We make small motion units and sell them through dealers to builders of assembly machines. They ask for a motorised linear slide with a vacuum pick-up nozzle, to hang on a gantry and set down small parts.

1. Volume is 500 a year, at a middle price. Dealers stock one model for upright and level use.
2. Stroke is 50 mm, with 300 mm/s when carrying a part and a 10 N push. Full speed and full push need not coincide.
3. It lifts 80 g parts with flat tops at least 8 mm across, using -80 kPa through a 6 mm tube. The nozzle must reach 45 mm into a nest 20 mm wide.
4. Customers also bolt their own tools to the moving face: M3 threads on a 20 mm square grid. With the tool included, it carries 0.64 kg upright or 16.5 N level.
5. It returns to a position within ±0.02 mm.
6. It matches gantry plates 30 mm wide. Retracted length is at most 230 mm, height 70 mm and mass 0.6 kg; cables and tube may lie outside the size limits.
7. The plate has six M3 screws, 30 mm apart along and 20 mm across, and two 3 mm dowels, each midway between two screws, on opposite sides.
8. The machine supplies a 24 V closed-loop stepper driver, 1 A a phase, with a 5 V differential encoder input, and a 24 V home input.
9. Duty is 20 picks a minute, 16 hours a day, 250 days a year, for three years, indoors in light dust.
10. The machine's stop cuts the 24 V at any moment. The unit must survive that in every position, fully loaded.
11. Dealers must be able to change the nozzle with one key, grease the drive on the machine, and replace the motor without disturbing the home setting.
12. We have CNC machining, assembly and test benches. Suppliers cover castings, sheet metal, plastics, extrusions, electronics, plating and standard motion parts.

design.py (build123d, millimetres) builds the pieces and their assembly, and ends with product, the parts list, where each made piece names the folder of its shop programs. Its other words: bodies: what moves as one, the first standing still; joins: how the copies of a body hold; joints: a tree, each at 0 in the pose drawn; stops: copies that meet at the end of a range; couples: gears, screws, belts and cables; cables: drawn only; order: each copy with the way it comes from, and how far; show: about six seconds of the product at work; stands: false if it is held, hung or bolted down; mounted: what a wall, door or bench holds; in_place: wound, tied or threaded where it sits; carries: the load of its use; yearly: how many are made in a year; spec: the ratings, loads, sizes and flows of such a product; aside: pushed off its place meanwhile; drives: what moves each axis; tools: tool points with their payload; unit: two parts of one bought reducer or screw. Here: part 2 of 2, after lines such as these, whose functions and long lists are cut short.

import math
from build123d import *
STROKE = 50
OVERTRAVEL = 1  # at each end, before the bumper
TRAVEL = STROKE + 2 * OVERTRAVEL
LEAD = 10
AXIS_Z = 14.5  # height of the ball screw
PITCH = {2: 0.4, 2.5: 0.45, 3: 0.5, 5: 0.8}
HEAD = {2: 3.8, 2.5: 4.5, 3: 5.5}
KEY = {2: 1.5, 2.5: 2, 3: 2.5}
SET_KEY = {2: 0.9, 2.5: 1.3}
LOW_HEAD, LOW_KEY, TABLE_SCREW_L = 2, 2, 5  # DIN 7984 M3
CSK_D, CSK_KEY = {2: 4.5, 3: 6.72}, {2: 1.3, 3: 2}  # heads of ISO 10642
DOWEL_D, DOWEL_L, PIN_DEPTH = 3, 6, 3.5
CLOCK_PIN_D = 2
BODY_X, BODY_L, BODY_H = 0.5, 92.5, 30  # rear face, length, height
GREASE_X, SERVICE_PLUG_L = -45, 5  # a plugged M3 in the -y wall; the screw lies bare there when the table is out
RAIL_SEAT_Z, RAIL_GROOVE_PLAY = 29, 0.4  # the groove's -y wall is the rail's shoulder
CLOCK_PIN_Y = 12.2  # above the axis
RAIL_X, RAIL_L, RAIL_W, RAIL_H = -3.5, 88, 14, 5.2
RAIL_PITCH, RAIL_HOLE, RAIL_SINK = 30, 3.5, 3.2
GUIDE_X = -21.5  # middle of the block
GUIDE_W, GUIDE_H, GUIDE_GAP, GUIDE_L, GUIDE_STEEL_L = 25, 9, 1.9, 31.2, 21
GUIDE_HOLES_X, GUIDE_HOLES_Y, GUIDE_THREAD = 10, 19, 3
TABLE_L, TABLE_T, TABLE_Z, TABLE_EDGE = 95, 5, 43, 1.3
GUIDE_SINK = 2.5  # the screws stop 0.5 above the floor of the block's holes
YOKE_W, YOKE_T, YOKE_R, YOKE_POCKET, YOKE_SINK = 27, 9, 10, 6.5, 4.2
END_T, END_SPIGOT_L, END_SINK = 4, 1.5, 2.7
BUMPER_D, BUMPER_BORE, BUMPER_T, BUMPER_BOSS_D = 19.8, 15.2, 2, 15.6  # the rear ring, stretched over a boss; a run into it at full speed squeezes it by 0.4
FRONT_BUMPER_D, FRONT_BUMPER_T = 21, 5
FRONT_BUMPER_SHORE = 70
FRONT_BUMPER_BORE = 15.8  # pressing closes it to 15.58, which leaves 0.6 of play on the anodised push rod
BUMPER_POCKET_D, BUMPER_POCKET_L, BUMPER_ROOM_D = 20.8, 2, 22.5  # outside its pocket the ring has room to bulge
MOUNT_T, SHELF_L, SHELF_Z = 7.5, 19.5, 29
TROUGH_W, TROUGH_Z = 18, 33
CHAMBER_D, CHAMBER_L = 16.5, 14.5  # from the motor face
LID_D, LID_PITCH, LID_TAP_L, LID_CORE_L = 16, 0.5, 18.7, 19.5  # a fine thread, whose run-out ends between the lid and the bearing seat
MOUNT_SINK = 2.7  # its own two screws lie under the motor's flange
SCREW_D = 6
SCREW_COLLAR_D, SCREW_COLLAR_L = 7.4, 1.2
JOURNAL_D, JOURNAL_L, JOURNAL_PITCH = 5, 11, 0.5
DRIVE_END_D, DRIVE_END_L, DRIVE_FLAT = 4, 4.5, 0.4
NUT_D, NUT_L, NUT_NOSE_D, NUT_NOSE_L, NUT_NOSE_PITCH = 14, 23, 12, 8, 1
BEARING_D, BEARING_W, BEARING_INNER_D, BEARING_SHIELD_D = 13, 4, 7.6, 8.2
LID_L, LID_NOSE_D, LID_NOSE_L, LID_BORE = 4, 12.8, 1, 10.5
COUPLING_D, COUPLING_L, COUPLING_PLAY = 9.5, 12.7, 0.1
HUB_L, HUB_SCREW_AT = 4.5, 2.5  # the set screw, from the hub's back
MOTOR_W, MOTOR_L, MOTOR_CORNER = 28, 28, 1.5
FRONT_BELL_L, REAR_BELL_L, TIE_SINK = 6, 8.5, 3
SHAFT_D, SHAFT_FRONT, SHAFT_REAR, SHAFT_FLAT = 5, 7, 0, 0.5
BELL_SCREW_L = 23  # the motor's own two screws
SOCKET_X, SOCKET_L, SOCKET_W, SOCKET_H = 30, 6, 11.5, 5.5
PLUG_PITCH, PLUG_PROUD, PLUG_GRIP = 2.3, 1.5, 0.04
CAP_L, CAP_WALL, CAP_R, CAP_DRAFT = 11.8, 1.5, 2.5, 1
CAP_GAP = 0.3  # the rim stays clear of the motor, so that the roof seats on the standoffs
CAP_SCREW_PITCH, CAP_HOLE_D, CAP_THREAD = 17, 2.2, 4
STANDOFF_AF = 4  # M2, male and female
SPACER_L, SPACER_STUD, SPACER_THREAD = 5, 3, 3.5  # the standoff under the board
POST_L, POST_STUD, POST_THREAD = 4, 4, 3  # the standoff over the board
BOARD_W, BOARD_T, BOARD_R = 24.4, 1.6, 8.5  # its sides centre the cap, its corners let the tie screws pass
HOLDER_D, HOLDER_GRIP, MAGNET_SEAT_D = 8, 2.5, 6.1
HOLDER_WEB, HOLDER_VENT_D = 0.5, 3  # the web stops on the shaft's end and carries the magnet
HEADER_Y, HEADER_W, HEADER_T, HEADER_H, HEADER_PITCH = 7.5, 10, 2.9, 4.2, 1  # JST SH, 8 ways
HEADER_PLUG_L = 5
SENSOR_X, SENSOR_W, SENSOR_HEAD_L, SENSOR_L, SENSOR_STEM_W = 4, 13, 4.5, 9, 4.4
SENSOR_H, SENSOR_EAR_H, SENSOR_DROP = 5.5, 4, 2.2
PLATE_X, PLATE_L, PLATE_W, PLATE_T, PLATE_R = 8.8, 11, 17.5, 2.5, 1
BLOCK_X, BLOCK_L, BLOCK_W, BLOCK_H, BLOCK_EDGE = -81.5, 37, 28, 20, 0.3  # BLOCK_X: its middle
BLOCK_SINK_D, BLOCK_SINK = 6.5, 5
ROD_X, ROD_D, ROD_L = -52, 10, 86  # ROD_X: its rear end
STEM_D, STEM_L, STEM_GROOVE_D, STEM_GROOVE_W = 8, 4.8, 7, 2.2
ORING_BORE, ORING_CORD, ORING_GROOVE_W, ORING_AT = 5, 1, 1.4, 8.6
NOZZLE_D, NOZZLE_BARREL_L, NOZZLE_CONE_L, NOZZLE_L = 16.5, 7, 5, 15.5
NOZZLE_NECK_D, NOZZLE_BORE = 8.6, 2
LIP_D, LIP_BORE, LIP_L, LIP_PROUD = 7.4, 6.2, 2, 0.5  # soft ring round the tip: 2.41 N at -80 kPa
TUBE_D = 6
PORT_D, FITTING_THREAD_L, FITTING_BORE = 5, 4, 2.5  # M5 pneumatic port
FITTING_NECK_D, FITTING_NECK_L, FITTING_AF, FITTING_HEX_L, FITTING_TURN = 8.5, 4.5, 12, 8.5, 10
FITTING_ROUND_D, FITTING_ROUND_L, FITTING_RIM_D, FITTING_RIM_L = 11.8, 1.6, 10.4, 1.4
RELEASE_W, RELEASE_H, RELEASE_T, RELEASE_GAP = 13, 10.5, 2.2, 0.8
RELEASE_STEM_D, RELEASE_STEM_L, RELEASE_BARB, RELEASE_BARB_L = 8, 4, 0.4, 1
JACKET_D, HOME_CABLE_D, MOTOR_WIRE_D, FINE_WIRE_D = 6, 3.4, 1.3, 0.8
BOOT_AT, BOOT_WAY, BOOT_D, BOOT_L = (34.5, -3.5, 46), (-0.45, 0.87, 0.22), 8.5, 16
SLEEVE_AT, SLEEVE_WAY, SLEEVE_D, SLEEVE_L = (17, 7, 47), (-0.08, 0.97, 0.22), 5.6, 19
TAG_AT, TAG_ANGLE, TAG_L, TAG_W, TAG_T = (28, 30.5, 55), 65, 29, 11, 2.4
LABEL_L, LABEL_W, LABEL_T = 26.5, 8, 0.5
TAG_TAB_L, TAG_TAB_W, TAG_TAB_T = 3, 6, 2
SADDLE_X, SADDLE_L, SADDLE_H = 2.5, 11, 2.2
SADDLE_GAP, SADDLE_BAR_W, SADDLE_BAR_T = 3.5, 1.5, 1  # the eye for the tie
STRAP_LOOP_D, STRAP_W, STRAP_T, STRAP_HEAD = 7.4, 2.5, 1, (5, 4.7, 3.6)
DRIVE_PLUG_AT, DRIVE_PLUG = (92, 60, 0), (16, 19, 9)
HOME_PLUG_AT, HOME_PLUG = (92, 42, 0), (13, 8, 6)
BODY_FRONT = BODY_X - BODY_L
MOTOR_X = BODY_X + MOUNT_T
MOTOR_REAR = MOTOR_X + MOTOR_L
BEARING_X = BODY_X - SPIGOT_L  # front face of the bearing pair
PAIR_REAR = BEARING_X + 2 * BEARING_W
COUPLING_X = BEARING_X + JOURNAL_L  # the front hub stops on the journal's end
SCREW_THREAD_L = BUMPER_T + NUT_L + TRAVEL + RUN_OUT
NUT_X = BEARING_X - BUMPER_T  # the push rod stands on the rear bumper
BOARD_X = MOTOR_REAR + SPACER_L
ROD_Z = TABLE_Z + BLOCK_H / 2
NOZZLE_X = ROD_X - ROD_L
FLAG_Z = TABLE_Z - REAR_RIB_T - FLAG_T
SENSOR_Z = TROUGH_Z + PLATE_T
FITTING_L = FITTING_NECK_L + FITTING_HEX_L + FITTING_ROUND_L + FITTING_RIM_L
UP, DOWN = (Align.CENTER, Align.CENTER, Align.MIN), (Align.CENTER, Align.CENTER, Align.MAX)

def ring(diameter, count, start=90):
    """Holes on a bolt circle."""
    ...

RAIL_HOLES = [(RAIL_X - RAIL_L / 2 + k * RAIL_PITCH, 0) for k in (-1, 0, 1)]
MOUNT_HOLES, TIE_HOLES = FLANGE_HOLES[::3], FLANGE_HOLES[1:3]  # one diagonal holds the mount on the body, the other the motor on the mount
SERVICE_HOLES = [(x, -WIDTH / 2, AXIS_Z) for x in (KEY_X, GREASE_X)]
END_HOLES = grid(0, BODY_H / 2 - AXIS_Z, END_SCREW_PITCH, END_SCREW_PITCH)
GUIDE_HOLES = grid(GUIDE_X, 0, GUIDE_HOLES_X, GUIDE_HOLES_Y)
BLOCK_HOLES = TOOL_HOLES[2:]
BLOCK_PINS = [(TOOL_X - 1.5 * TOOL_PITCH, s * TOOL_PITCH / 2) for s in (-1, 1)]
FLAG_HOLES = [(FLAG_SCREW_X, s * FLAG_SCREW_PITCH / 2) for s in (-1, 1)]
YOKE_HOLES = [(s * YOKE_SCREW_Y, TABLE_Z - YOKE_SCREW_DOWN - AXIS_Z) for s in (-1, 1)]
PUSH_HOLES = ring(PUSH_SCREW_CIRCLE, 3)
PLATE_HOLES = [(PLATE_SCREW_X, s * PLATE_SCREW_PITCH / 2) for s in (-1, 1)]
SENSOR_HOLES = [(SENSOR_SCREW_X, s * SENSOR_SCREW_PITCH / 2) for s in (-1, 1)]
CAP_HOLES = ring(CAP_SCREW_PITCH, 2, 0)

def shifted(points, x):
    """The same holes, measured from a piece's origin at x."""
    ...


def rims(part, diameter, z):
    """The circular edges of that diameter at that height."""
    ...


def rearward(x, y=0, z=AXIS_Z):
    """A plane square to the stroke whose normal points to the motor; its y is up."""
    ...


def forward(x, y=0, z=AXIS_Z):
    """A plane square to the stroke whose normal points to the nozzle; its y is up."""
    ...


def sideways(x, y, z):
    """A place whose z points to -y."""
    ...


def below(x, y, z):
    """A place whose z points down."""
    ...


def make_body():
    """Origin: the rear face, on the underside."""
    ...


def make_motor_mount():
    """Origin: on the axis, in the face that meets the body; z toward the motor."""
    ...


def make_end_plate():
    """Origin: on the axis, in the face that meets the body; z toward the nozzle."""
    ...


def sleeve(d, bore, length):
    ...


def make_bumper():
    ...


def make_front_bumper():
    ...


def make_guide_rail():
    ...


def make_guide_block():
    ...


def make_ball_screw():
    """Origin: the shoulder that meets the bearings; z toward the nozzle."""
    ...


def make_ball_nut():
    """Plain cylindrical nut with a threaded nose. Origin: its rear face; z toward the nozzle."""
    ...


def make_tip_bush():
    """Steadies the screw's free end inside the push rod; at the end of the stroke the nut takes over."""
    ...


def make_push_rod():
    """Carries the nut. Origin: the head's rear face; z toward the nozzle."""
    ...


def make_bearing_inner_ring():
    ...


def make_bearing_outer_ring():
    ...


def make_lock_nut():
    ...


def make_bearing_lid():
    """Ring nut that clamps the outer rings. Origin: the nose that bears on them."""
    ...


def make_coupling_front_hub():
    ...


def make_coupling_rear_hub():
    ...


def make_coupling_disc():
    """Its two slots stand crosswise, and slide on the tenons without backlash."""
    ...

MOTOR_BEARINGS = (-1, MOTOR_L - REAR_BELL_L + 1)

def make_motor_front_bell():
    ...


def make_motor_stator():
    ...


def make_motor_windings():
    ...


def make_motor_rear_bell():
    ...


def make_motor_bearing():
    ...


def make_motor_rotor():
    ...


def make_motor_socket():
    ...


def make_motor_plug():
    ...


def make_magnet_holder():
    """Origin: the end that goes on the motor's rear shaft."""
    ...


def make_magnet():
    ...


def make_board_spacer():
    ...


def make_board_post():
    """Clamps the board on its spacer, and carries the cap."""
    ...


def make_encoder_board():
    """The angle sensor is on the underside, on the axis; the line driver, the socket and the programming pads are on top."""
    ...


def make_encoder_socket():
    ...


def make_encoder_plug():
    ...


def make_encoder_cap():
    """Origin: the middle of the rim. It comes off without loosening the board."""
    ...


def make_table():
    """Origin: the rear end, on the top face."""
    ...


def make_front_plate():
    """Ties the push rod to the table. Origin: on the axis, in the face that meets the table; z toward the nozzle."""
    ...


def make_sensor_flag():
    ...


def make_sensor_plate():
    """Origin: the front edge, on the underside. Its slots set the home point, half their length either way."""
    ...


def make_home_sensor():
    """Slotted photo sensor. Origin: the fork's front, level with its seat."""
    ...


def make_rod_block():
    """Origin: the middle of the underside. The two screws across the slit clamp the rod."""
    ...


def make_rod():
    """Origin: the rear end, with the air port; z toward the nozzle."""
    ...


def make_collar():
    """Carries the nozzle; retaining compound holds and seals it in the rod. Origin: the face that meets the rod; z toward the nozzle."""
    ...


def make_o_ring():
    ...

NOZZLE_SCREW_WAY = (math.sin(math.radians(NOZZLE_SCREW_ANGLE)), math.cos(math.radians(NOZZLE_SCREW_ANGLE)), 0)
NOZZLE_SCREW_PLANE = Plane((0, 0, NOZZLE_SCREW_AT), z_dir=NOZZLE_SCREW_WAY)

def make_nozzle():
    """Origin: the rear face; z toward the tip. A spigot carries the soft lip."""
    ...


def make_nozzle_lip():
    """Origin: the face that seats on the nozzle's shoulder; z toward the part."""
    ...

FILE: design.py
def make_fitting():
    """Straight push-in fitting. Origin: its seat on the rod; z toward the tube."""
    with BuildPart() as fitting:
        with Locations((0, 0, FITTING_NECK_L)):
            Cylinder(0.58 * FITTING_AF, FITTING_HEX_L, align=UP)
        chamfer(fitting.edges().filter_by(GeomType.CIRCLE), 0.9)
        with BuildSketch():
            RegularPolygon(FITTING_AF / 2, 6, major_radius=False, rotation=90 - FITTING_TURN)
        extrude(amount=FITTING_L, mode=Mode.INTERSECT)
        Cylinder(FITTING_NECK_D / 2, FITTING_NECK_L, align=UP)
        Cylinder(PORT_D / 2, FITTING_THREAD_L, align=DOWN)
        with Locations((0, 0, FITTING_NECK_L + FITTING_HEX_L)):
            Cylinder(FITTING_ROUND_D / 2, FITTING_ROUND_L, align=UP)
            Cylinder(FITTING_RIM_D / 2, FITTING_ROUND_L + FITTING_RIM_L, align=UP)
        chamfer(rims(fitting, FITTING_RIM_D, FITTING_L) + rims(fitting, FITTING_ROUND_D, FITTING_L - FITTING_RIM_L) + rims(fitting, PORT_D, -FITTING_THREAD_L), 0.4)
        with Locations((0, 0, FITTING_L)):
            CounterBoreHole(FITTING_BORE / 2, TUBE_D / 2 + 0.1, FITTING_L - 2)
            Hole(RELEASE_STEM_D / 2, RELEASE_STEM_L + RELEASE_GAP)
        with Locations((0, 0, FITTING_L - RELEASE_STEM_L + RELEASE_BARB_L)):  # groove for the release ring's barb
            Cylinder(RELEASE_STEM_D / 2 + RELEASE_BARB + 0.1, RELEASE_BARB_L + RELEASE_GAP, align=DOWN, mode=Mode.SUBTRACT)
    return fitting.part


def make_release_ring():
    """Origin: the fitting's rim."""
    with BuildPart() as release:
        with BuildSketch(Plane.XY.offset(RELEASE_GAP)):
            Ellipse(RELEASE_W / 2, RELEASE_H / 2)
        extrude(amount=RELEASE_T)
        fillet(release.edges().group_by(Axis.Z)[-1], 0.7)
        with Locations((0, 0, RELEASE_GAP)):
            Cylinder(RELEASE_STEM_D / 2, RELEASE_GAP + RELEASE_STEM_L, align=DOWN)
        with Locations((0, 0, -RELEASE_STEM_L)):
            Cone(RELEASE_STEM_D / 2, RELEASE_STEM_D / 2 + RELEASE_BARB, RELEASE_BARB_L, align=UP)
        Hole(TUBE_D / 2 + 0.1)
    return release.part


# ======== Harness
def make_cable_boot():
    return sleeve(BOOT_D, JACKET_D + 0.2, BOOT_L)


def make_marker_sleeve():
    return sleeve(SLEEVE_D, HOME_CABLE_D + 0.2, SLEEVE_L)


def make_tag_holder():
    """Origin: the middle of its back. A tab opens it; its saddle lies on the cable."""
    with BuildPart() as holder:
        with BuildSketch():
            RectangleRounded(TAG_L, TAG_W, 1.5)
        extrude(amount=TAG_T)
        with Locations((0, 0, TAG_T)):
            Box(LABEL_L, LABEL_W, LABEL_T, align=DOWN, mode=Mode.SUBTRACT)
        with Locations((-TAG_L / 2, 0, 0)):
            Box(TAG_TAB_L, TAG_TAB_W, TAG_TAB_T, align=(Align.MAX, Align.CENTER, Align.CENTER))
        with Locations((SADDLE_X, 0, -SADDLE_H)):
            Box(SADDLE_L, TAG_W, SADDLE_H, align=UP)
            Box(SADDLE_GAP, TAG_W, SADDLE_H, align=UP, mode=Mode.SUBTRACT)
            Box(SADDLE_GAP, SADDLE_BAR_W, SADDLE_BAR_T, align=UP)
    return holder.part


def make_tag_tie():
    """Cable tie, drawn closed, its tail cut off. Origin: the middle of its loop; x along the cable."""
    (length, width, height), r = STRAP_HEAD, STRAP_LOOP_D / 2
    with BuildPart() as strap:
        with BuildSketch(Plane.YZ):
            Circle(r + STRAP_T)
            Circle(r, mode=Mode.SUBTRACT)
        extrude(amount=STRAP_W / 2, both=True)
        with Locations((0, -r - STRAP_T / 4, 0)):
            Box(width, height, length, align=(Align.CENTER, Align.MAX, Align.CENTER))
    return strap.part


def make_tag_label():
    with BuildPart() as label:
        Box(LABEL_L, LABEL_W, LABEL_T, align=UP)
    return label.part


def line_plug(length, width, height):
    """A latching wire-to-wire housing; the cable enters at x = 0."""
    with BuildPart() as plug:
        Box(length, width, height, align=(Align.MIN, Align.CENTER, Align.MIN))
        chamfer(plug.edges().filter_by(Axis.X).group_by(Axis.Z)[-1], 1)  # keys it
        with Locations((length, 0, height / 2)):
            Box(length, width - 2.4, height - 2.4, mode=Mode.SUBTRACT)
        with Locations((0.7 * length, 0, height)):
            Box(3, 3, 1.2, align=UP)
    return plug.part


def make_drive_plug():
    return line_plug(*DRIVE_PLUG)


def make_home_plug():
    return line_plug(*HOME_PLUG)


# ======== Standard parts
def hex_socket(across, depth):
    with BuildPart() as socket:
        with BuildSketch():
            RegularPolygon(across / 2, 6, major_radius=False)
        extrude(amount=-depth)
    return socket.part


def make_cap_screw(d, length, low=False):
    """ISO 4762, or DIN 7984 with its low head."""
    head, key = (LOW_HEAD, LOW_KEY) if low else (d, KEY[d])
    with BuildPart() as screw:
        Cylinder(HEAD[d] / 2, head, align=UP)
        Cylinder(d / 2, length, align=DOWN)
        chamfer(rims(screw, HEAD[d], head) + rims(screw, d, -length), 0.1 * d)
        with Locations((0, 0, head)):
            add(hex_socket(key, 0.55 * head), mode=Mode.SUBTRACT)
    return screw.part


def make_countersunk_screw(d, length):
    """ISO 10642."""
    with BuildPart() as screw:
        Cone(d / 2, CSK_D[d] / 2, (CSK_D[d] - d) / 2, align=DOWN)
        Cylinder(d / 2, length, align=DOWN)
        chamfer(rims(screw, d, -length), 0.1 * d)
        add(hex_socket(CSK_KEY[d], 0.45 * d), mode=Mode.SUBTRACT)
    return screw.part


def make_set_screw(d, length):
    """ISO 4026."""
    with BuildPart() as screw:
        Cylinder(d / 2, length, align=DOWN)
        chamfer(rims(screw, d, -length), 0.12 * d)
        add(hex_socket(SET_KEY[d], 1.2), mode=Mode.SUBTRACT)
    return screw.part


def make_dowel(d):
    """ISO 2338."""
    with BuildPart() as pin:
        Cylinder(d / 2, DOWEL_L, align=UP)
        chamfer(pin.edges().filter_by(GeomType.CIRCLE), 0.1 * d)
    return pin.part


MOTOR = rearward(MOTOR_X).location
FRONT_HUB, REAR_HUB = rearward(COUPLING_X).location * Rot(0, 0, -90), forward(COUPLING_X + COUPLING_L).location
NOZZLE = forward(NOZZLE_X, 0, ROD_Z).location
SOCKET = Location((SOCKET_X, 0, AXIS_Z + MOTOR_W / 2), (0, 0, -90))
HEADER = rearward(BOARD_X + BOARD_T, 0, AXIS_Z + HEADER_Y).location
TAG = Location(TAG_AT, (0, 0, TAG_ANGLE))
BOOT = Plane(BOOT_AT, z_dir=BOOT_WAY)
SLEEVE = Plane(SLEEVE_AT, z_dir=SLEEVE_WAY)
HOLDER_X = MOTOR_REAR + SHAFT_REAR - HOLDER_GRIP
SET_SCREW_L, NOZZLE_SCREW_L = 3, 4
FLATS = (DRIVE_END_D / 2 - DRIVE_FLAT, SHAFT_D / 2 - SHAFT_FLAT)

if __name__ == "__main__":
    inner, outer, motor_bearing, spacer, post = make_bearing_inner_ring(), make_bearing_outer_ring(), make_motor_bearing(), make_board_spacer(), make_board_post()
    m3x6, m3x10, m3x20 = (make_cap_screw(3, length) for length in (6, 10, 20))
    low_head = make_cap_screw(3, TABLE_SCREW_L, low=True)
    m25x6, m25x8, m25x10, m25x30, bell_screw = (make_cap_screw(2.5, length) for length in (6, 8, 10, 30, BELL_SCREW_L))
    m2x4, m2x6 = (make_cap_screw(2, length) for length in (4, 6))
    countersunk, service_plug = make_countersunk_screw(2, 6), make_countersunk_screw(3, SERVICE_PLUG_L)
    set_screw, dowel = make_set_screw(2.5, SET_SCREW_L), make_dowel(DOWEL_D)
    assembly = Compound(children=[
        Pos(BODY_X, 0, 0) * make_body(),  # Body-1
        Pos(RAIL_X - RAIL_L / 2, 0, RAIL_SEAT_Z) * make_guide_rail(),  # Guide rail-1
        Pos(GUIDE_X, 0, RAIL_SEAT_Z) * make_guide_block(),  # Guide block-1
        *[Pos(x, y, RAIL_SEAT_Z + RAIL_H - RAIL_SINK) * m3x6 for x, y in RAIL_HOLES],  # Rail screw
        rearward(BODY_X - DOWEL_L / 2) * Pos(0, CLOCK_PIN_Y) * make_dowel(CLOCK_PIN_D),  # Mount dowel-1
        rearward(BODY_X).location * make_motor_mount(),  # Motor mount-1
        *[rearward(MOTOR_X - MOUNT_SINK) * Pos(x, y) * m25x10 for x, y in MOUNT_HOLES],  # Mount screw
        *[sideways(*at) * service_plug for at in SERVICE_HOLES],  # Service screw
        forward(BEARING_X).location * make_bumper(),  # Bumper-1
        rearward(BODY_FRONT - BUMPER_POCKET_L).location * make_front_bumper(),  # Front bumper-1
        forward(BODY_FRONT).location * make_end_plate(),  # End plate-1
        *[forward(BODY_FRONT - END_T + END_SINK) * Pos(x, y) * m25x8 for x, y in END_HOLES],  # End plate screw
        forward(BEARING_X).location * make_ball_screw(),  # Ball screw-1
        forward(NUT_X).location * make_ball_nut(),  # Ball nut-1
        forward(BEARING_X - SCREW_THREAD_L).location * make_tip_bush(),  # Tip bush-1
        forward(NUT_X).location * make_push_rod(),  # Push rod-1
        *[rearward(BEARING_X + k * BEARING_W).location * inner for k in range(2)],  # Bearing inner ring
        *[rearward(BEARING_X + k * BEARING_W).location * outer for k in range(2)],  # Bearing outer ring
        rearward(PAIR_REAR).location * make_lock_nut(),  # Lock nut-1
        rearward(PAIR_REAR).location * make_bearing_lid(),  # Bearing lid-1
        FRONT_HUB * make_coupling_front_hub(),  # Coupling front hub-1
        rearward(COUPLING_X + HUB_L + COUPLING_PLAY).location * make_coupling_disc(),  # Coupling disc-1
        REAR_HUB * make_coupling_rear_hub(),  # Coupling rear hub-1
        *[hub * sideways(0, -flat - SET_SCREW_L, HUB_SCREW_AT) * set_screw for hub, flat in zip((FRONT_HUB, REAR_HUB), FLATS)],  # Coupling screw
        MOTOR * make_motor_front_bell(),  # Motor front bell-1
        MOTOR * make_motor_stator(),  # Motor stator-1
        MOTOR * make_motor_windings(),  # Motor windings-1
        MOTOR * make_motor_rear_bell(),  # Motor rear bell-1
        MOTOR * make_motor_rotor(),  # Motor rotor-1
        *[MOTOR * Pos(0, 0, at) * motor_bearing for at in MOTOR_BEARINGS],  # Motor bearing
        *[rearward(MOTOR_REAR - TIE_SINK) * Pos(x, y) * bell_screw for x, y in MOUNT_HOLES],  # Motor bell screw
        SOCKET * make_motor_socket(),  # Motor socket-1
        SOCKET * Pos(0, 0, 1) * make_motor_plug(),  # Motor plug-1
        *[rearward(MOTOR_REAR - TIE_SINK) * Pos(x, y) * m25x30 for x, y in TIE_HOLES],  # Tie screw
        rearward(HOLDER_X).location * make_magnet_holder(),  # Magnet holder-1
        rearward(HOLDER_X + HOLDER_GRIP + HOLDER_WEB).location * make_magnet(),  # Magnet-1
        *[rearward(MOTOR_REAR) * Pos(x, y) * spacer for x, y in CAP_HOLES],  # Board spacer
        rearward(BOARD_X).location * make_encoder_board(),  # Encoder board-1
        *[rearward(BOARD_X + BOARD_T) * Pos(x, y) * post for x, y in CAP_HOLES],  # Board post
        HEADER * make_encoder_socket(),  # Encoder socket-1
        HEADER * Pos(0, 0, 1) * make_encoder_plug(),  # Encoder plug-1
        rearward(MOTOR_REAR + CAP_GAP).location * make_encoder_cap(),  # Encoder cap-1
        *[rearward(MOTOR_REAR + CAP_GAP + CAP_L) * Pos(x, y) * m2x4 for x, y in CAP_HOLES],  # Cap screw
        Pos(0, 0, TABLE_Z) * make_table(),  # Table-1
        *[Pos(x, y, TABLE_Z - GUIDE_SINK) * low_head for x, y in GUIDE_HOLES],  # Table screw
        forward(-TABLE_L).location * make_front_plate(),  # Front plate-1
        *[forward(YOKE_SINK - TABLE_L - YOKE_T) * Pos(x, y) * m3x10 for x, y in YOKE_HOLES],  # Front plate screw
        *[forward(-TABLE_L - YOKE_T) * Pos(x, y) * countersunk for x, y in PUSH_HOLES],  # Push rod screw
        Pos(0, 0, FLAG_Z) * make_sensor_flag(),  # Sensor flag-1
        *[below(x, y, FLAG_Z) * m2x4 for x, y in FLAG_HOLES],  # Flag screw
        Pos(PLATE_X, 0, TROUGH_Z) * make_sensor_plate(),  # Sensor plate-1
        *[Pos(x, y, SENSOR_Z) * m25x6 for x, y in PLATE_HOLES],  # Sensor plate screw
        Pos(SENSOR_X, 0, SENSOR_Z) * make_home_sensor(),  # Home sensor-1
        *[Pos(x, y, SENSOR_Z + SENSOR_EAR_H) * m2x6 for x, y in SENSOR_HOLES],  # Sensor screw
        *[Pos(x, y, TABLE_Z - DOWEL_L / 2) * dowel for x, y in BLOCK_PINS],  # Block dowel
        Pos(BLOCK_X, 0, TABLE_Z) * make_rod_block(),  # Rod block-1
        *[Pos(x, y, TABLE_Z + BLOCK_H - BLOCK_SINK) * m3x20 for x, y in BLOCK_HOLES],  # Block screw
        forward(ROD_X, 0, ROD_Z).location * make_rod(),  # Rod-1
        NOZZLE * make_collar(),  # Collar-1
        NOZZLE * Pos(0, 0, ORING_AT) * make_o_ring(),  # O-ring-1
        NOZZLE * make_nozzle(),  # Nozzle-1
        NOZZLE * Pos(0, 0, NOZZLE_L - LIP_L) * make_nozzle_lip(),  # Nozzle lip-1
        NOZZLE * NOZZLE_SCREW_PLANE.offset(STEM_GROOVE_D / 2 + NOZZLE_SCREW_L).location * make_set_screw(2, NOZZLE_SCREW_L),  # Nozzle screw-1
        rearward(ROD_X, 0, ROD_Z).location * make_fitting(),  # Fitting-1
        rearward(ROD_X + FITTING_L, 0, ROD_Z).location * make_release_ring(),  # Release ring-1
        BOOT.location * make_cable_boot(),  # Cable boot-1
        SLEEVE.location * make_marker_sleeve(),  # Marker sleeve-1
        TAG * make_tag_holder(),  # Tag holder-1
        TAG * Pos(0, 0, TAG_T - LABEL_T) * make_tag_label(),  # Tag label-1
        TAG * Pos(SADDLE_X, 0, -STRAP_T - STRAP_LOOP_D / 2) * make_tag_tie(),  # Tag tie-1
        Pos(DRIVE_PLUG_AT) * make_drive_plug(),  # Drive plug-1
        Pos(HOME_PLUG_AT) * make_home_plug(),  # Home plug-1
    ])


def copies(name, count):
    return [f"{name}-{k + 1}" for k in range(count)]


def made(folder, material, finish):
    return {"folder": folder, "material": material, "finish": finish}


def bought(name, material, finish, grams, **more):
    return {"bought": name, "material": material, "finish": finish, "grams": grams, **more}


def stainless(name):
    return {"bought": name, "finish": "stainless steel"}


def thread(male, d, pitch, start, end):
    return {"male": male, "d": d, "pitch": pitch, "from": list(start), "to": list(end)}


def hub_entry(bore, grams):
    tapped_hole = thread(False, 2.5, PITCH[2.5], (0, -COUPLING_D / 2, HUB_SCREW_AT), (0, -bore / 2, HUB_SCREW_AT))
    return bought(f"Oldham coupling hub {COUPLING_D}, bore {bore}, 0.2 N m", "aluminium", "aluminium", grams, threads=[tapped_hole])


def standoff_entry(length, stud, depth, grams):
    threads = [thread(True, 2, PITCH[2], (0, 0, 0), (0, 0, -stud)), thread(False, 2, PITCH[2], (0, 0, length), (0, 0, length - depth))]
    return bought(f"male-female hexagon standoff M2 x {length} + {stud}, {STANDOFF_AF} across flats, brass", "brass", "brass", grams, threads=threads)


def put(names, way, travel):
    return {"put": [names] if isinstance(names, str) else names, "from": list(way), "travel": travel}


def cable(d, finish, *points, body="frame"):
    """A cable through (point, direction) pairs."""
    return {"d": d, "finish": finish, "through": [[body, list(at), list(way)] for at, way in points]}


ALU, BLACK = "aluminium 6061-T6", "#26282b anodised aluminium"
GUIDE = f"profile rail and carriage miniature 7 wide (MGW7C), {RAIL_L} long, 1.37 kN"
BALL_SCREW = "ball screw and nut 6 x 10, rolled C7, ends machined, 0.93 kN"
BEARING = "angular contact ball bearing 719/5, 5 x 13 x 4, matched pair"
STEPPER = "NEMA 11 hybrid stepper motor 28 x 28, 1.8 deg, 2.1 V 1 A, 0.05 N m, double shaft"  # for rear mounting: two of its corners are through holes
FITTING = "one-touch air fitting PC6-M5 with captive gasket and oval release ring, for vacuum to 10 bar"
TAG_NAME = "cable tag with label"
MOTOR_PARTS = ["Motor front bell-1", "Motor stator-1", "Motor windings-1", "Motor rear bell-1", "Motor rotor-1", *copies("Motor bearing", 2), *copies("Motor bell screw", 2), "Motor socket-1"]
REAR, FRONT, TOP, UNDER, SIDE = (1, 0, 0), (-1, 0, 0), (0, 0, 1), (0, 0, -1), (0, -1, 0)
TIP = [NOZZLE_X - NOZZLE_L, 0, ROD_Z]
TUBE_STOP = ROD_X + 2


def motor_lead(k, colour):
    y = (1.5 - k) * PLUG_PITCH
    u, v = ring(3.4, 4, 45)[k]
    return cable(MOTOR_WIRE_D, colour, ((SOCKET_X, y, AXIS_Z + MOTOR_W / 2 + SOCKET_H + PLUG_PROUD), TOP), ((32, y / 2 - 5.8, 40.8), (0.55, -0.7, 0.4)), (BOOT.from_local_coords((u, v, 1)), BOOT_WAY))


def encoder_lead(k, colour):
    y = (k - 3.5) * HEADER_PITCH
    u, v = ring(4.8, 8, 0)[k]
    start = (BOARD_X + BOARD_T + 1 + HEADER_PLUG_L, y, AXIS_Z + HEADER_Y)
    return cable(FINE_WIRE_D, colour, (start, REAR), ((55, 1.2 * y, 31), TOP), ((44, 0.4 * y - 8, 43 + 0.3 * y), (-1, -0.3, 0.25)), (BOOT.from_local_coords((u, v, 1)), BOOT_WAY))


def sensor_lead(k, colour):
    u, v = ring(1.6, 3)[k]
    return cable(FINE_WIRE_D + 0.3, colour, ((SENSOR_X + SENSOR_L, (k - 1) * 1.2, SENSOR_Z + SENSOR_H - 1), (1, 0, 0.3)), (SLEEVE.from_local_coords((u, v, 1)), SLEEVE_WAY))


def tag_eye(side):
    return (TAG * Pos(SADDLE_X + side * SADDLE_L / 2, 0, -SADDLE_H - JACKET_D / 2 - 0.1)).position, TAG.x_axis.direction


product = {
    "name": "Miniature ball-screw pick-up actuator, 30 mm wide, 50 mm stroke",
    "yearly": 500,
    "pieces": {
        "Body": made("body", "aluminium 6063-T6", BLACK),
        "Motor mount": {**made("motor_mount", ALU, BLACK), "threads": [thread(False, LID_D, LID_PITCH, (0, 0, MOUNT_T - CHAMBER_L), (0, 0, MOUNT_T - LID_TAP_L))]},
        "End plate": made("end_plate", ALU, BLACK),
        "Table": made("table", ALU, BLACK),
        "Front plate": made("front_plate", ALU, BLACK),
        "Push rod": made("push_rod", ALU, "grey anodised aluminium"),
        "Tip bush": made("tip_bush", "phosphor bronze", "bronze"),
        "Bearing lid": {**made("bearing_lid", "free-cutting steel 11SMnPb30", "blackened steel"), "threads": [thread(True, LID_D, LID_PITCH, (0, 0, LID_NOSE_L), (0, 0, LID_L))]},
        "Magnet holder": made("magnet_holder", "brass C360", "brass"),
        "Encoder board": made("encoder_board", "FR4", "green plastic"),
        "Encoder cap": made("encoder_cap", "ABS", "black plastic"),
        "Sensor flag": made("sensor_flag", "stainless steel 304", "blackened steel"),
        "Sensor plate": made("sensor_plate", "steel DC01", "blackened steel"),
        "Rod block": made("rod_block", ALU, "aluminium"),
        "Rod": made("rod", "stainless steel 303", "polished stainless steel"),
        "Collar": made("collar", "stainless steel 303", "stainless steel"),
        "Nozzle": made("nozzle", ALU, "#3a3e43 anodised aluminium"),
        "Guide rail": bought(GUIDE, "stainless bearing steel", "ground steel", 45),
        "Guide block": bought(GUIDE, "stainless bearing steel", "ground steel", 20, threads=[thread(False, 3, PITCH[3], (x, y, GUIDE_H), (x, y, GUIDE_H - GUIDE_THREAD)) for x, y in shifted(GUIDE_HOLES, GUIDE_X)]),
        "Ball screw": bought(BALL_SCREW, "bearing steel", "bright steel", 18, threads=[thread(True, SCREW_D, LEAD, (0, 0, SCREW_COLLAR_L), (0, 0, SCREW_THREAD_L)), thread(True, JOURNAL_D, JOURNAL_PITCH, (0, 0, -JOURNAL_L), (0, 0, 0.8 - 2 * BEARING_W))]),
        "Ball nut": bought(BALL_SCREW, "bearing steel", "grey steel", 17, threads=[thread(False, SCREW_D, LEAD, (0, 0, 0), (0, 0, NUT_L)), thread(True, NUT_NOSE_D, NUT_NOSE_PITCH, (0, 0, NUT_L - NUT_NOSE_L), (0, 0, NUT_L))]),
        "Bearing inner ring": bought(BEARING, "bearing steel", "ground steel", 0.7),
        "Bearing outer ring": bought(BEARING, "bearing steel", "ground steel", 1.6),
        "Lock nut": {"bought": "ISO4035 M5x0.5"},
        "Bumper": bought(f"polyurethane bumper ring {BUMPER_D} x {BUMPER_BORE} x {BUMPER_T}", "TPU", "#d8b24a rubber", 0.2),
        "Front bumper": bought(f"polyurethane bumper ring {FRONT_BUMPER_D} x {FRONT_BUMPER_BORE} x {FRONT_BUMPER_T}, {FRONT_BUMPER_SHORE} Shore A", "TPU", "#d8b24a rubber", 0.9),
        "Coupling front hub": hub_entry(DRIVE_END_D, 0.7),
        "Coupling rear hub": hub_entry(SHAFT_D, 0.65),
        "Coupling disc": bought(f"Oldham coupling torque disc {COUPLING_D}, 0.2 N m", "acetal (POM)", "black plastic", 0.3),
        "Motor front bell": bought(STEPPER, "die-cast aluminium", "aluminium", 9, threads=[thread(False, 2.5, PITCH[2.5], (x, y, FRONT_BELL_L), (x, y, 0)) for x, y in MOUNT_HOLES]),
        "Motor stator": bought(STEPPER, "laminated steel", "black paint", 41),
        "Motor windings": bought(STEPPER, "copper", "copper", 10),
        "Motor rear bell": bought(STEPPER, "die-cast aluminium", "aluminium", 11, threads=[thread(False, 2, PITCH[2], (x, y, MOTOR_L), (x, y, MOTOR_L - CAP_THREAD)) for x, y in CAP_HOLES]),
        "Motor rotor": bought(STEPPER, "laminated steel", "ground steel", 19),
        "Motor bearing": bought(STEPPER, "bearing steel", "ground steel", 1.5),
        "Motor bell screw": bought(STEPPER, "steel", "zinc steel", 1, threads=[thread(True, 2.5, PITCH[2.5], (0, 0, 0), (0, 0, -BELL_SCREW_L))]),
        "Motor socket": bought(STEPPER, "PA66", "white plastic", 0.3),
        "Motor plug": bought("keyed crimp plug, 4 ways, 3 A", "PA66", "white plastic", 0.3),
        "Magnet": {"bought": "MAGNET 6x2.5"},  # magnetised across its diameter
        "Board spacer": standoff_entry(SPACER_L, SPACER_STUD, SPACER_THREAD, 0.58),
        "Board post": standoff_entry(POST_L, POST_STUD, POST_THREAD, 0.5),
        "Encoder socket": bought("JST SH socket BM08B-SRSS-TB, 8 ways, 1 A", "PA66", "white plastic", 0.2),
        "Encoder plug": bought("JST SH plug SHR-08V, 8 ways, 1 A", "PA66", "white plastic", 0.1),
        "Home sensor": bought("slotted photo sensor, NPN, 5 to 24 V 15 mA", "PBT", "#00a392 plastic", 1),
        "O-ring": {"bought": "ORING 5x1", "material": "rubber NBR"},
        "Nozzle lip": bought(f"polyurethane ring {LIP_D} x {LIP_BORE} x {LIP_L}, 60 Shore A", "TPU", "black rubber", 0.03),
        "Fitting": bought(FITTING, "brass", "nickel", 9, threads=[thread(True, PORT_D, PITCH[PORT_D], (0, 0, 0), (0, 0, -FITTING_THREAD_L))]),
        "Release ring": bought(FITTING, "pom", "#f5a03c plastic", 0.3),
        "Cable boot": bought("heat-shrink cable sleeve 9 mm", "polyolefin", "black rubber", 0.4),
        "Marker sleeve": bought("cable marker sleeve", "PVC", "white plastic", 0.3),
        "Tag holder": bought(TAG_NAME, "PE", "#d5d3d6 plastic", 0.7),
        "Tag label": bought(TAG_NAME, "card", "#f2cd1e plastic", 0.1),
        "Tag tie": bought("black nylon cable tie, 2.5 wide, cut flush", "PA66", "black plastic", 0.15),
        "Drive plug": bought("latching cable plug, 12 ways, 5 A", "PA66", "black plastic", 2.5),
        "Home plug": bought("latching cable plug, 3 ways, 3 A", "PA66", "black plastic", 0.6),
        "Rail screw": stainless("ISO4762 M3x6"),
        "Table screw": bought("low-head socket screw DIN 7984 M3x5", "stainless steel 304", "stainless steel", 0.55, threads=[thread(True, 3, PITCH[3], (0, 0, 0), (0, 0, -TABLE_SCREW_L))]),
        "Front plate screw": stainless("ISO4762 M3x10"),
        "Block screw": stainless("ISO4762 M3x20"),
        "End plate screw": stainless("ISO4762 M2.5x8"),
        "Mount screw": stainless("ISO4762 M2.5x10"),
        "Tie screw": stainless("ISO4762 M2.5x30"),
        "Service screw": {"bought": "ISO10642 M3x5", "finish": "blackened steel"},  # plugs the key hole and the grease hole
        "Sensor plate screw": stainless("ISO4762 M2.5x6"),
        "Sensor screw": stainless("ISO4762 M2x6"),
        "Flag screw": stainless("ISO4762 M2x4"),
        "Cap screw": stainless("ISO4762 M2x4"),
        "Push rod screw": stainless("ISO10642 M2x6"),
        "Coupling screw": {"bought": "ISO4026 M2.5x3", "finish": "blackened steel"},
        "Nozzle screw": {"bought": "ISO4026 M2x4", "finish": "blackened steel"},
        "Mount dowel": {"bought": "ISO2338 2x6"},
        "Block dowel": {"bought": "ISO2338 3x6"},
    },
    "bodies": {
        "frame": ["Body-1"],
        "table": ["Table-1", "Guide block-1", "Front plate-1", "Push rod-1", "Ball nut-1", "Sensor flag-1", "Rod block-1", "Rod-1", "Collar-1", "O-ring-1", "Nozzle-1", "Nozzle lip-1", "Nozzle screw-1", "Fitting-1", "Release ring-1",
                  *copies("Table screw", 4), *copies("Front plate screw", 2), *copies("Push rod screw", 3), *copies("Flag screw", 2), *copies("Block dowel", 2), *copies("Block screw", 4)],
        "spindle": ["Ball screw-1", "Tip bush-1", "Lock nut-1", "Coupling front hub-1", "Coupling disc-1", "Coupling rear hub-1", "Motor rotor-1", "Magnet holder-1", "Magnet-1",
                    *copies("Bearing inner ring", 2), *copies("Coupling screw", 2)],
    },
    "joins": [
        ["Mount dowel-1", "Body-1", "press"], ["Block dowel-1", "Table-1", "press"], ["Block dowel-2", "Table-1", "press"],  # m6 in H7, captive between blind holes; drawn at the nominal size
        ["Bumper-1", "Motor mount-1", "press"], ["Front bumper-1", "End plate-1", "press"],
        ["Tip bush-1", "Ball screw-1", "glue"], ["Magnet holder-1", "Motor rotor-1", "glue"], ["Magnet-1", "Magnet holder-1", "glue"],
        ["Encoder socket-1", "Encoder board-1", "solder"],
        ["Encoder plug-1", "Encoder socket-1", "press"], ["Motor plug-1", "Motor socket-1", "press"],  # friction locks that pull out by hand
        ["Collar-1", "Rod-1", "glue"], ["Nozzle lip-1", "Nozzle-1", "glue"], ["Rod block-1", "Rod-1", "clamp"], ["Release ring-1", "Fitting-1", "snap"], ["Tag tie-1", "Tag holder-1", "tie"],
    ],
    "joints": [
        {"name": "stroke", "type": "slide", "on": "frame", "moves": "table", "at": [GUIDE_X, 0, RAIL_SEAT_Z + GUIDE_H], "axis": list(FRONT), "range": [0, TRAVEL]},
        {"name": "screw", "type": "hinge", "on": "frame", "moves": "spindle", "at": [BEARING_X + BEARING_W, 0, AXIS_Z], "axis": list(REAR)},
    ],
    "stops": [{"joint": "stroke", "at": 0, "between": ["Push rod-1", "Bumper-1"]}, {"joint": "stroke", "at": TRAVEL, "between": ["Push rod-1", "Front bumper-1"]}],
    "couples": [{"follows": "screw", "drive": "stroke", "ratio": 360 / LEAD, "between": ["Ball screw-1", "Ball nut-1"], "unit": True}],
    # 10 N takes 0.018 N m of the motor's 0.05; 300 mm/s is 1800 rpm, at less than full thrust.
    # With the table's full 0.64 kg they are 7.5 N, and are lifted more slowly.
    # The brake is still to be chosen: until then an upright table falls to the front bumper when the power goes.
    "drives": [{"joint": "stroke", "by": ["Motor stator-1", "Motor rotor-1"], "rated": 10, "peak": 14, "speed": 300, "brake": False}],
    "tools": [
        {"on": "Table-1", "at": [BLOCK_X, 0, TABLE_Z], "payload_kg": 0.64},  # the slide's upright rating, for the head and its part together
        {"on": "Nozzle-1", "at": TIP, "payload_kg": 0.08},  # a third of what the lip holds at -80 kPa
    ],
    "carries": [{"on": ["Table-1"], "newtons": 16.5}],

    # Supply: the driver and controller stand in the machine's cabinet; its stop button cuts the driver's 24 V.
    #   24 V, 1 A a phase (1.4 A peak) from the closed-loop stepper driver: drive plug, black cable, four leads, motor plug.
    #   5 V, 0.2 A from the driver's encoder input: drive plug, black cable, eight leads (5 V, 0 V, A, B and Z pairs), encoder plug.
    #   24 V, 15 mA from the controller's home input: home plug, grey cable, three leads (brown +, blue 0 V, black signal), home sensor.
    #   Vacuum from the machine's valve: 6 mm polyurethane tube, with a rolling loop for the stroke; it ends where the machine holds it.
    # Only the tube moves. The fixed leads bend tighter than three diameters at the boot and the sleeve.
    "cables": [
        {"d": TUBE_D, "finish": "black plastic", "through": [
            ["table", [TUBE_STOP, 0, ROD_Z], list(REAR)], ["table", [ROD_X + FITTING_L + RELEASE_GAP + RELEASE_T, 0, ROD_Z], list(REAR)],
            ["table", [-9.5, -10.5, 52], [0.86, -0.5, -0.05]], ["table", [19, -29, 48], [0.92, -0.38, -0.14]], ["table", [48, -32, 44], [0.98, 0.05, -0.17]],
            ["table", [110, -24, 33], [0.98, 0.12, -0.17]],  # the loop rolls by half the stroke
            ["frame", [112, 24, TUBE_D / 2], list(FRONT)], ["frame", [84, 24, TUBE_D / 2], list(FRONT)]]},
        *[motor_lead(k, colour) for k, colour in enumerate(("blue plastic", "black plastic", "green plastic", "red plastic"))],
        *[encoder_lead(k, colour) for k, colour in enumerate(("orange plastic", "white plastic", "brown plastic", "yellow plastic", "yellow plastic", "grey plastic", "orange plastic", "white plastic"))],
        cable(JACKET_D, "black rubber", (BOOT.from_local_coords((0, 0, 2)), BOOT_WAY), (BOOT.from_local_coords((0, 0, BOOT_L)), BOOT_WAY), tag_eye(-1), tag_eye(1), ((50, 53.5, 46), (0.8, 0.25, -0.55)),
              (Vector(DRIVE_PLUG_AT) + (0, 0, DRIVE_PLUG[2] / 2), REAR)),
        *[sensor_lead(k, colour) for k, colour in enumerate(("brown plastic", "blue plastic", "black plastic"))],
        cable(HOME_CABLE_D, "grey plastic", (SLEEVE.from_local_coords((0, 0, 2)), SLEEVE_WAY), (SLEEVE.from_local_coords((0, 0, SLEEVE_L)), SLEEVE_WAY), ((27, 34, 43), (0.85, 0.3, -0.43)), ((54, 41, 35), (0.93, 0.15, -0.33)),
              (Vector(HOME_PLUG_AT) + (0, 0, HOME_PLUG[2] / 2), REAR)),
    ],
    "order": [
        {"put": ["Body-1"]},
        put(["Guide rail-1", "Guide block-1"], TOP, 15),
        put(copies("Rail screw", 2), TOP, 15),
        {**put("Rail screw-3", TOP, 15), "aside": {"Guide block-1": [-RAIL_PITCH, 0, 0]}},
        put("Mount dowel-1", REAR, 10),
        {"group": "screw unit", "steps": [
            {"put": ["Motor mount-1"]},
            put("Bumper-1", FRONT, 10),
            put(["Bearing outer ring-1", "Bearing inner ring-1"], REAR, 40),
            put(["Bearing outer ring-2", "Bearing inner ring-2"], REAR, 40),
            put(["Ball screw-1", "Ball nut-1"], FRONT, 25),
            put("Lock nut-1", REAR, 35),
            put("Bearing lid-1", REAR, 35),
            put("Coupling front hub-1", REAR, 30),
            put("Coupling screw-1", SIDE, 15),
            put("Coupling disc-1", REAR, 30),
            put("Tip bush-1", FRONT, 10),
            put("Push rod-1", FRONT, 85),
        ]},
        put("@screw unit", REAR, 110),
        put(copies("Mount screw", 2), REAR, 30),
        put(copies("Service screw", 2), SIDE, 10),
        {"group": "board", "steps": [{"put": ["Encoder board-1"]}, put("Encoder socket-1", REAR, 10)]},
        {"group": "motor", "steps": [
            {"put": MOTOR_PARTS},
            put("Coupling rear hub-1", FRONT, 10),  # set by a gauge from the flange's face
            put("Coupling screw-2", UNDER, 15),
            put("Magnet holder-1", REAR, 10),
            put("Magnet-1", REAR, 10),
            put(copies("Board spacer", 2), REAR, 10),
            put("@board", REAR, 10),
            put(copies("Board post", 2), REAR, 10),
        ]},
        put("@motor", REAR, 25),  # the tenon finds its slot as the screw is turned
        put(copies("Tie screw", 2), REAR, 45),
        put("Encoder cap-1", REAR, 15),
        put(copies("Cap screw", 2), REAR, 20),
        {"group": "end", "steps": [{"put": ["End plate-1"]}, put("Front bumper-1", REAR, 10)]},
        put("@end", FRONT, 15),
        put(copies("End plate screw", 4), FRONT, 15),
        {"group": "table", "steps": [{"put": ["Table-1"]}, put(copies("Block dowel", 2), TOP, 10), put("Sensor flag-1", UNDER, 12), put(copies("Flag screw", 2), UNDER, 15)]},
        put("@table", TOP, 20),
        put(copies("Table screw", 4), TOP, 12),  # tightened with the shoulder pushed against the guide block
        put("Front plate-1", FRONT, 10),
        put(copies("Push rod screw", 3), FRONT, 12),
        put(copies("Front plate screw", 2), FRONT, 15),  # tightened with the table in, after a run to each end has centred the push rod on the screw
        {"group": "sensor", "steps": [{"put": ["Sensor plate-1"]}, put("Home sensor-1", TOP, 10), put(copies("Sensor screw", 2), TOP, 12)]},
        {"put": ["@sensor"], "path": [[4, 0, 0], [0, 0, 15]]},
        put(copies("Sensor plate screw", 2), TOP, 15),
        put("Rod block-1", TOP, 10),
        {"group": "nozzle", "steps": [{"put": ["Nozzle-1"]}, put("Nozzle lip-1", FRONT, 5)]},
        {"group": "rod", "steps": [{"put": ["Rod-1"]}, put("Collar-1", FRONT, 10), put("O-ring-1", FRONT, 5), put("@nozzle", FRONT, 12), put("Nozzle screw-1", (0, -NOZZLE_SCREW_WAY[0], NOZZLE_SCREW_WAY[1]), 10)]},
        put("@rod", FRONT, 55),
        put(copies("Block screw", 4), TOP, 30),
        put(["Fitting-1", "Release ring-1"], REAR, 10),
        put("Motor plug-1", TOP, 10),
        put("Encoder plug-1", REAR, 10),
        {"put": ["Cable boot-1", "Marker sleeve-1", "Tag holder-1", "Tag label-1"], "in_place": "threaded"},  # the harness is made up on the bench, before it is plugged in
        {"put": ["Tag tie-1"], "in_place": "tied"},
        put(["Drive plug-1", "Home plug-1"], TOP, 15),
    ],
    "show": [
        {"move": {"stroke": 46}, "seconds": 1}, {"move": {"stroke": STROKE + OVERTRAVEL}, "seconds": 0.6}, {"move": {"stroke": 10}, "seconds": 1},
        {"move": {"stroke": 42}, "seconds": 1}, {"move": {"stroke": 47}, "seconds": 0.6}, {"move": {"stroke": OVERTRAVEL}, "seconds": 1.2}, {"move": {"stroke": 0}, "seconds": 0.4},
    ],
    "stands": False,
    "mounted": ["Body-1"],
    "spec": {
        "grams": 540,
        "volts": 24,
        "mates": [["Motor mount-1", "NEMA 11"], ["Rod-1", "M5"]],
        "work": [{"drive": "screw", "by": "motor", "out": "stroke", "travel": STROKE, "newtons": 10, "rated": 25}],  # N mm: half the holding torque
        "loads": [{"on": "Nozzle-1", "newtons": 10, "way": list(REAR), "at": TIP}],
        "flows": [{"of": "air", "bar": 1, "in": [TUBE_STOP + 1, 0, ROD_Z], "out": [TIP[0] + 1, 0, ROD_Z], "bore": NOZZLE_BORE}],
    },
}
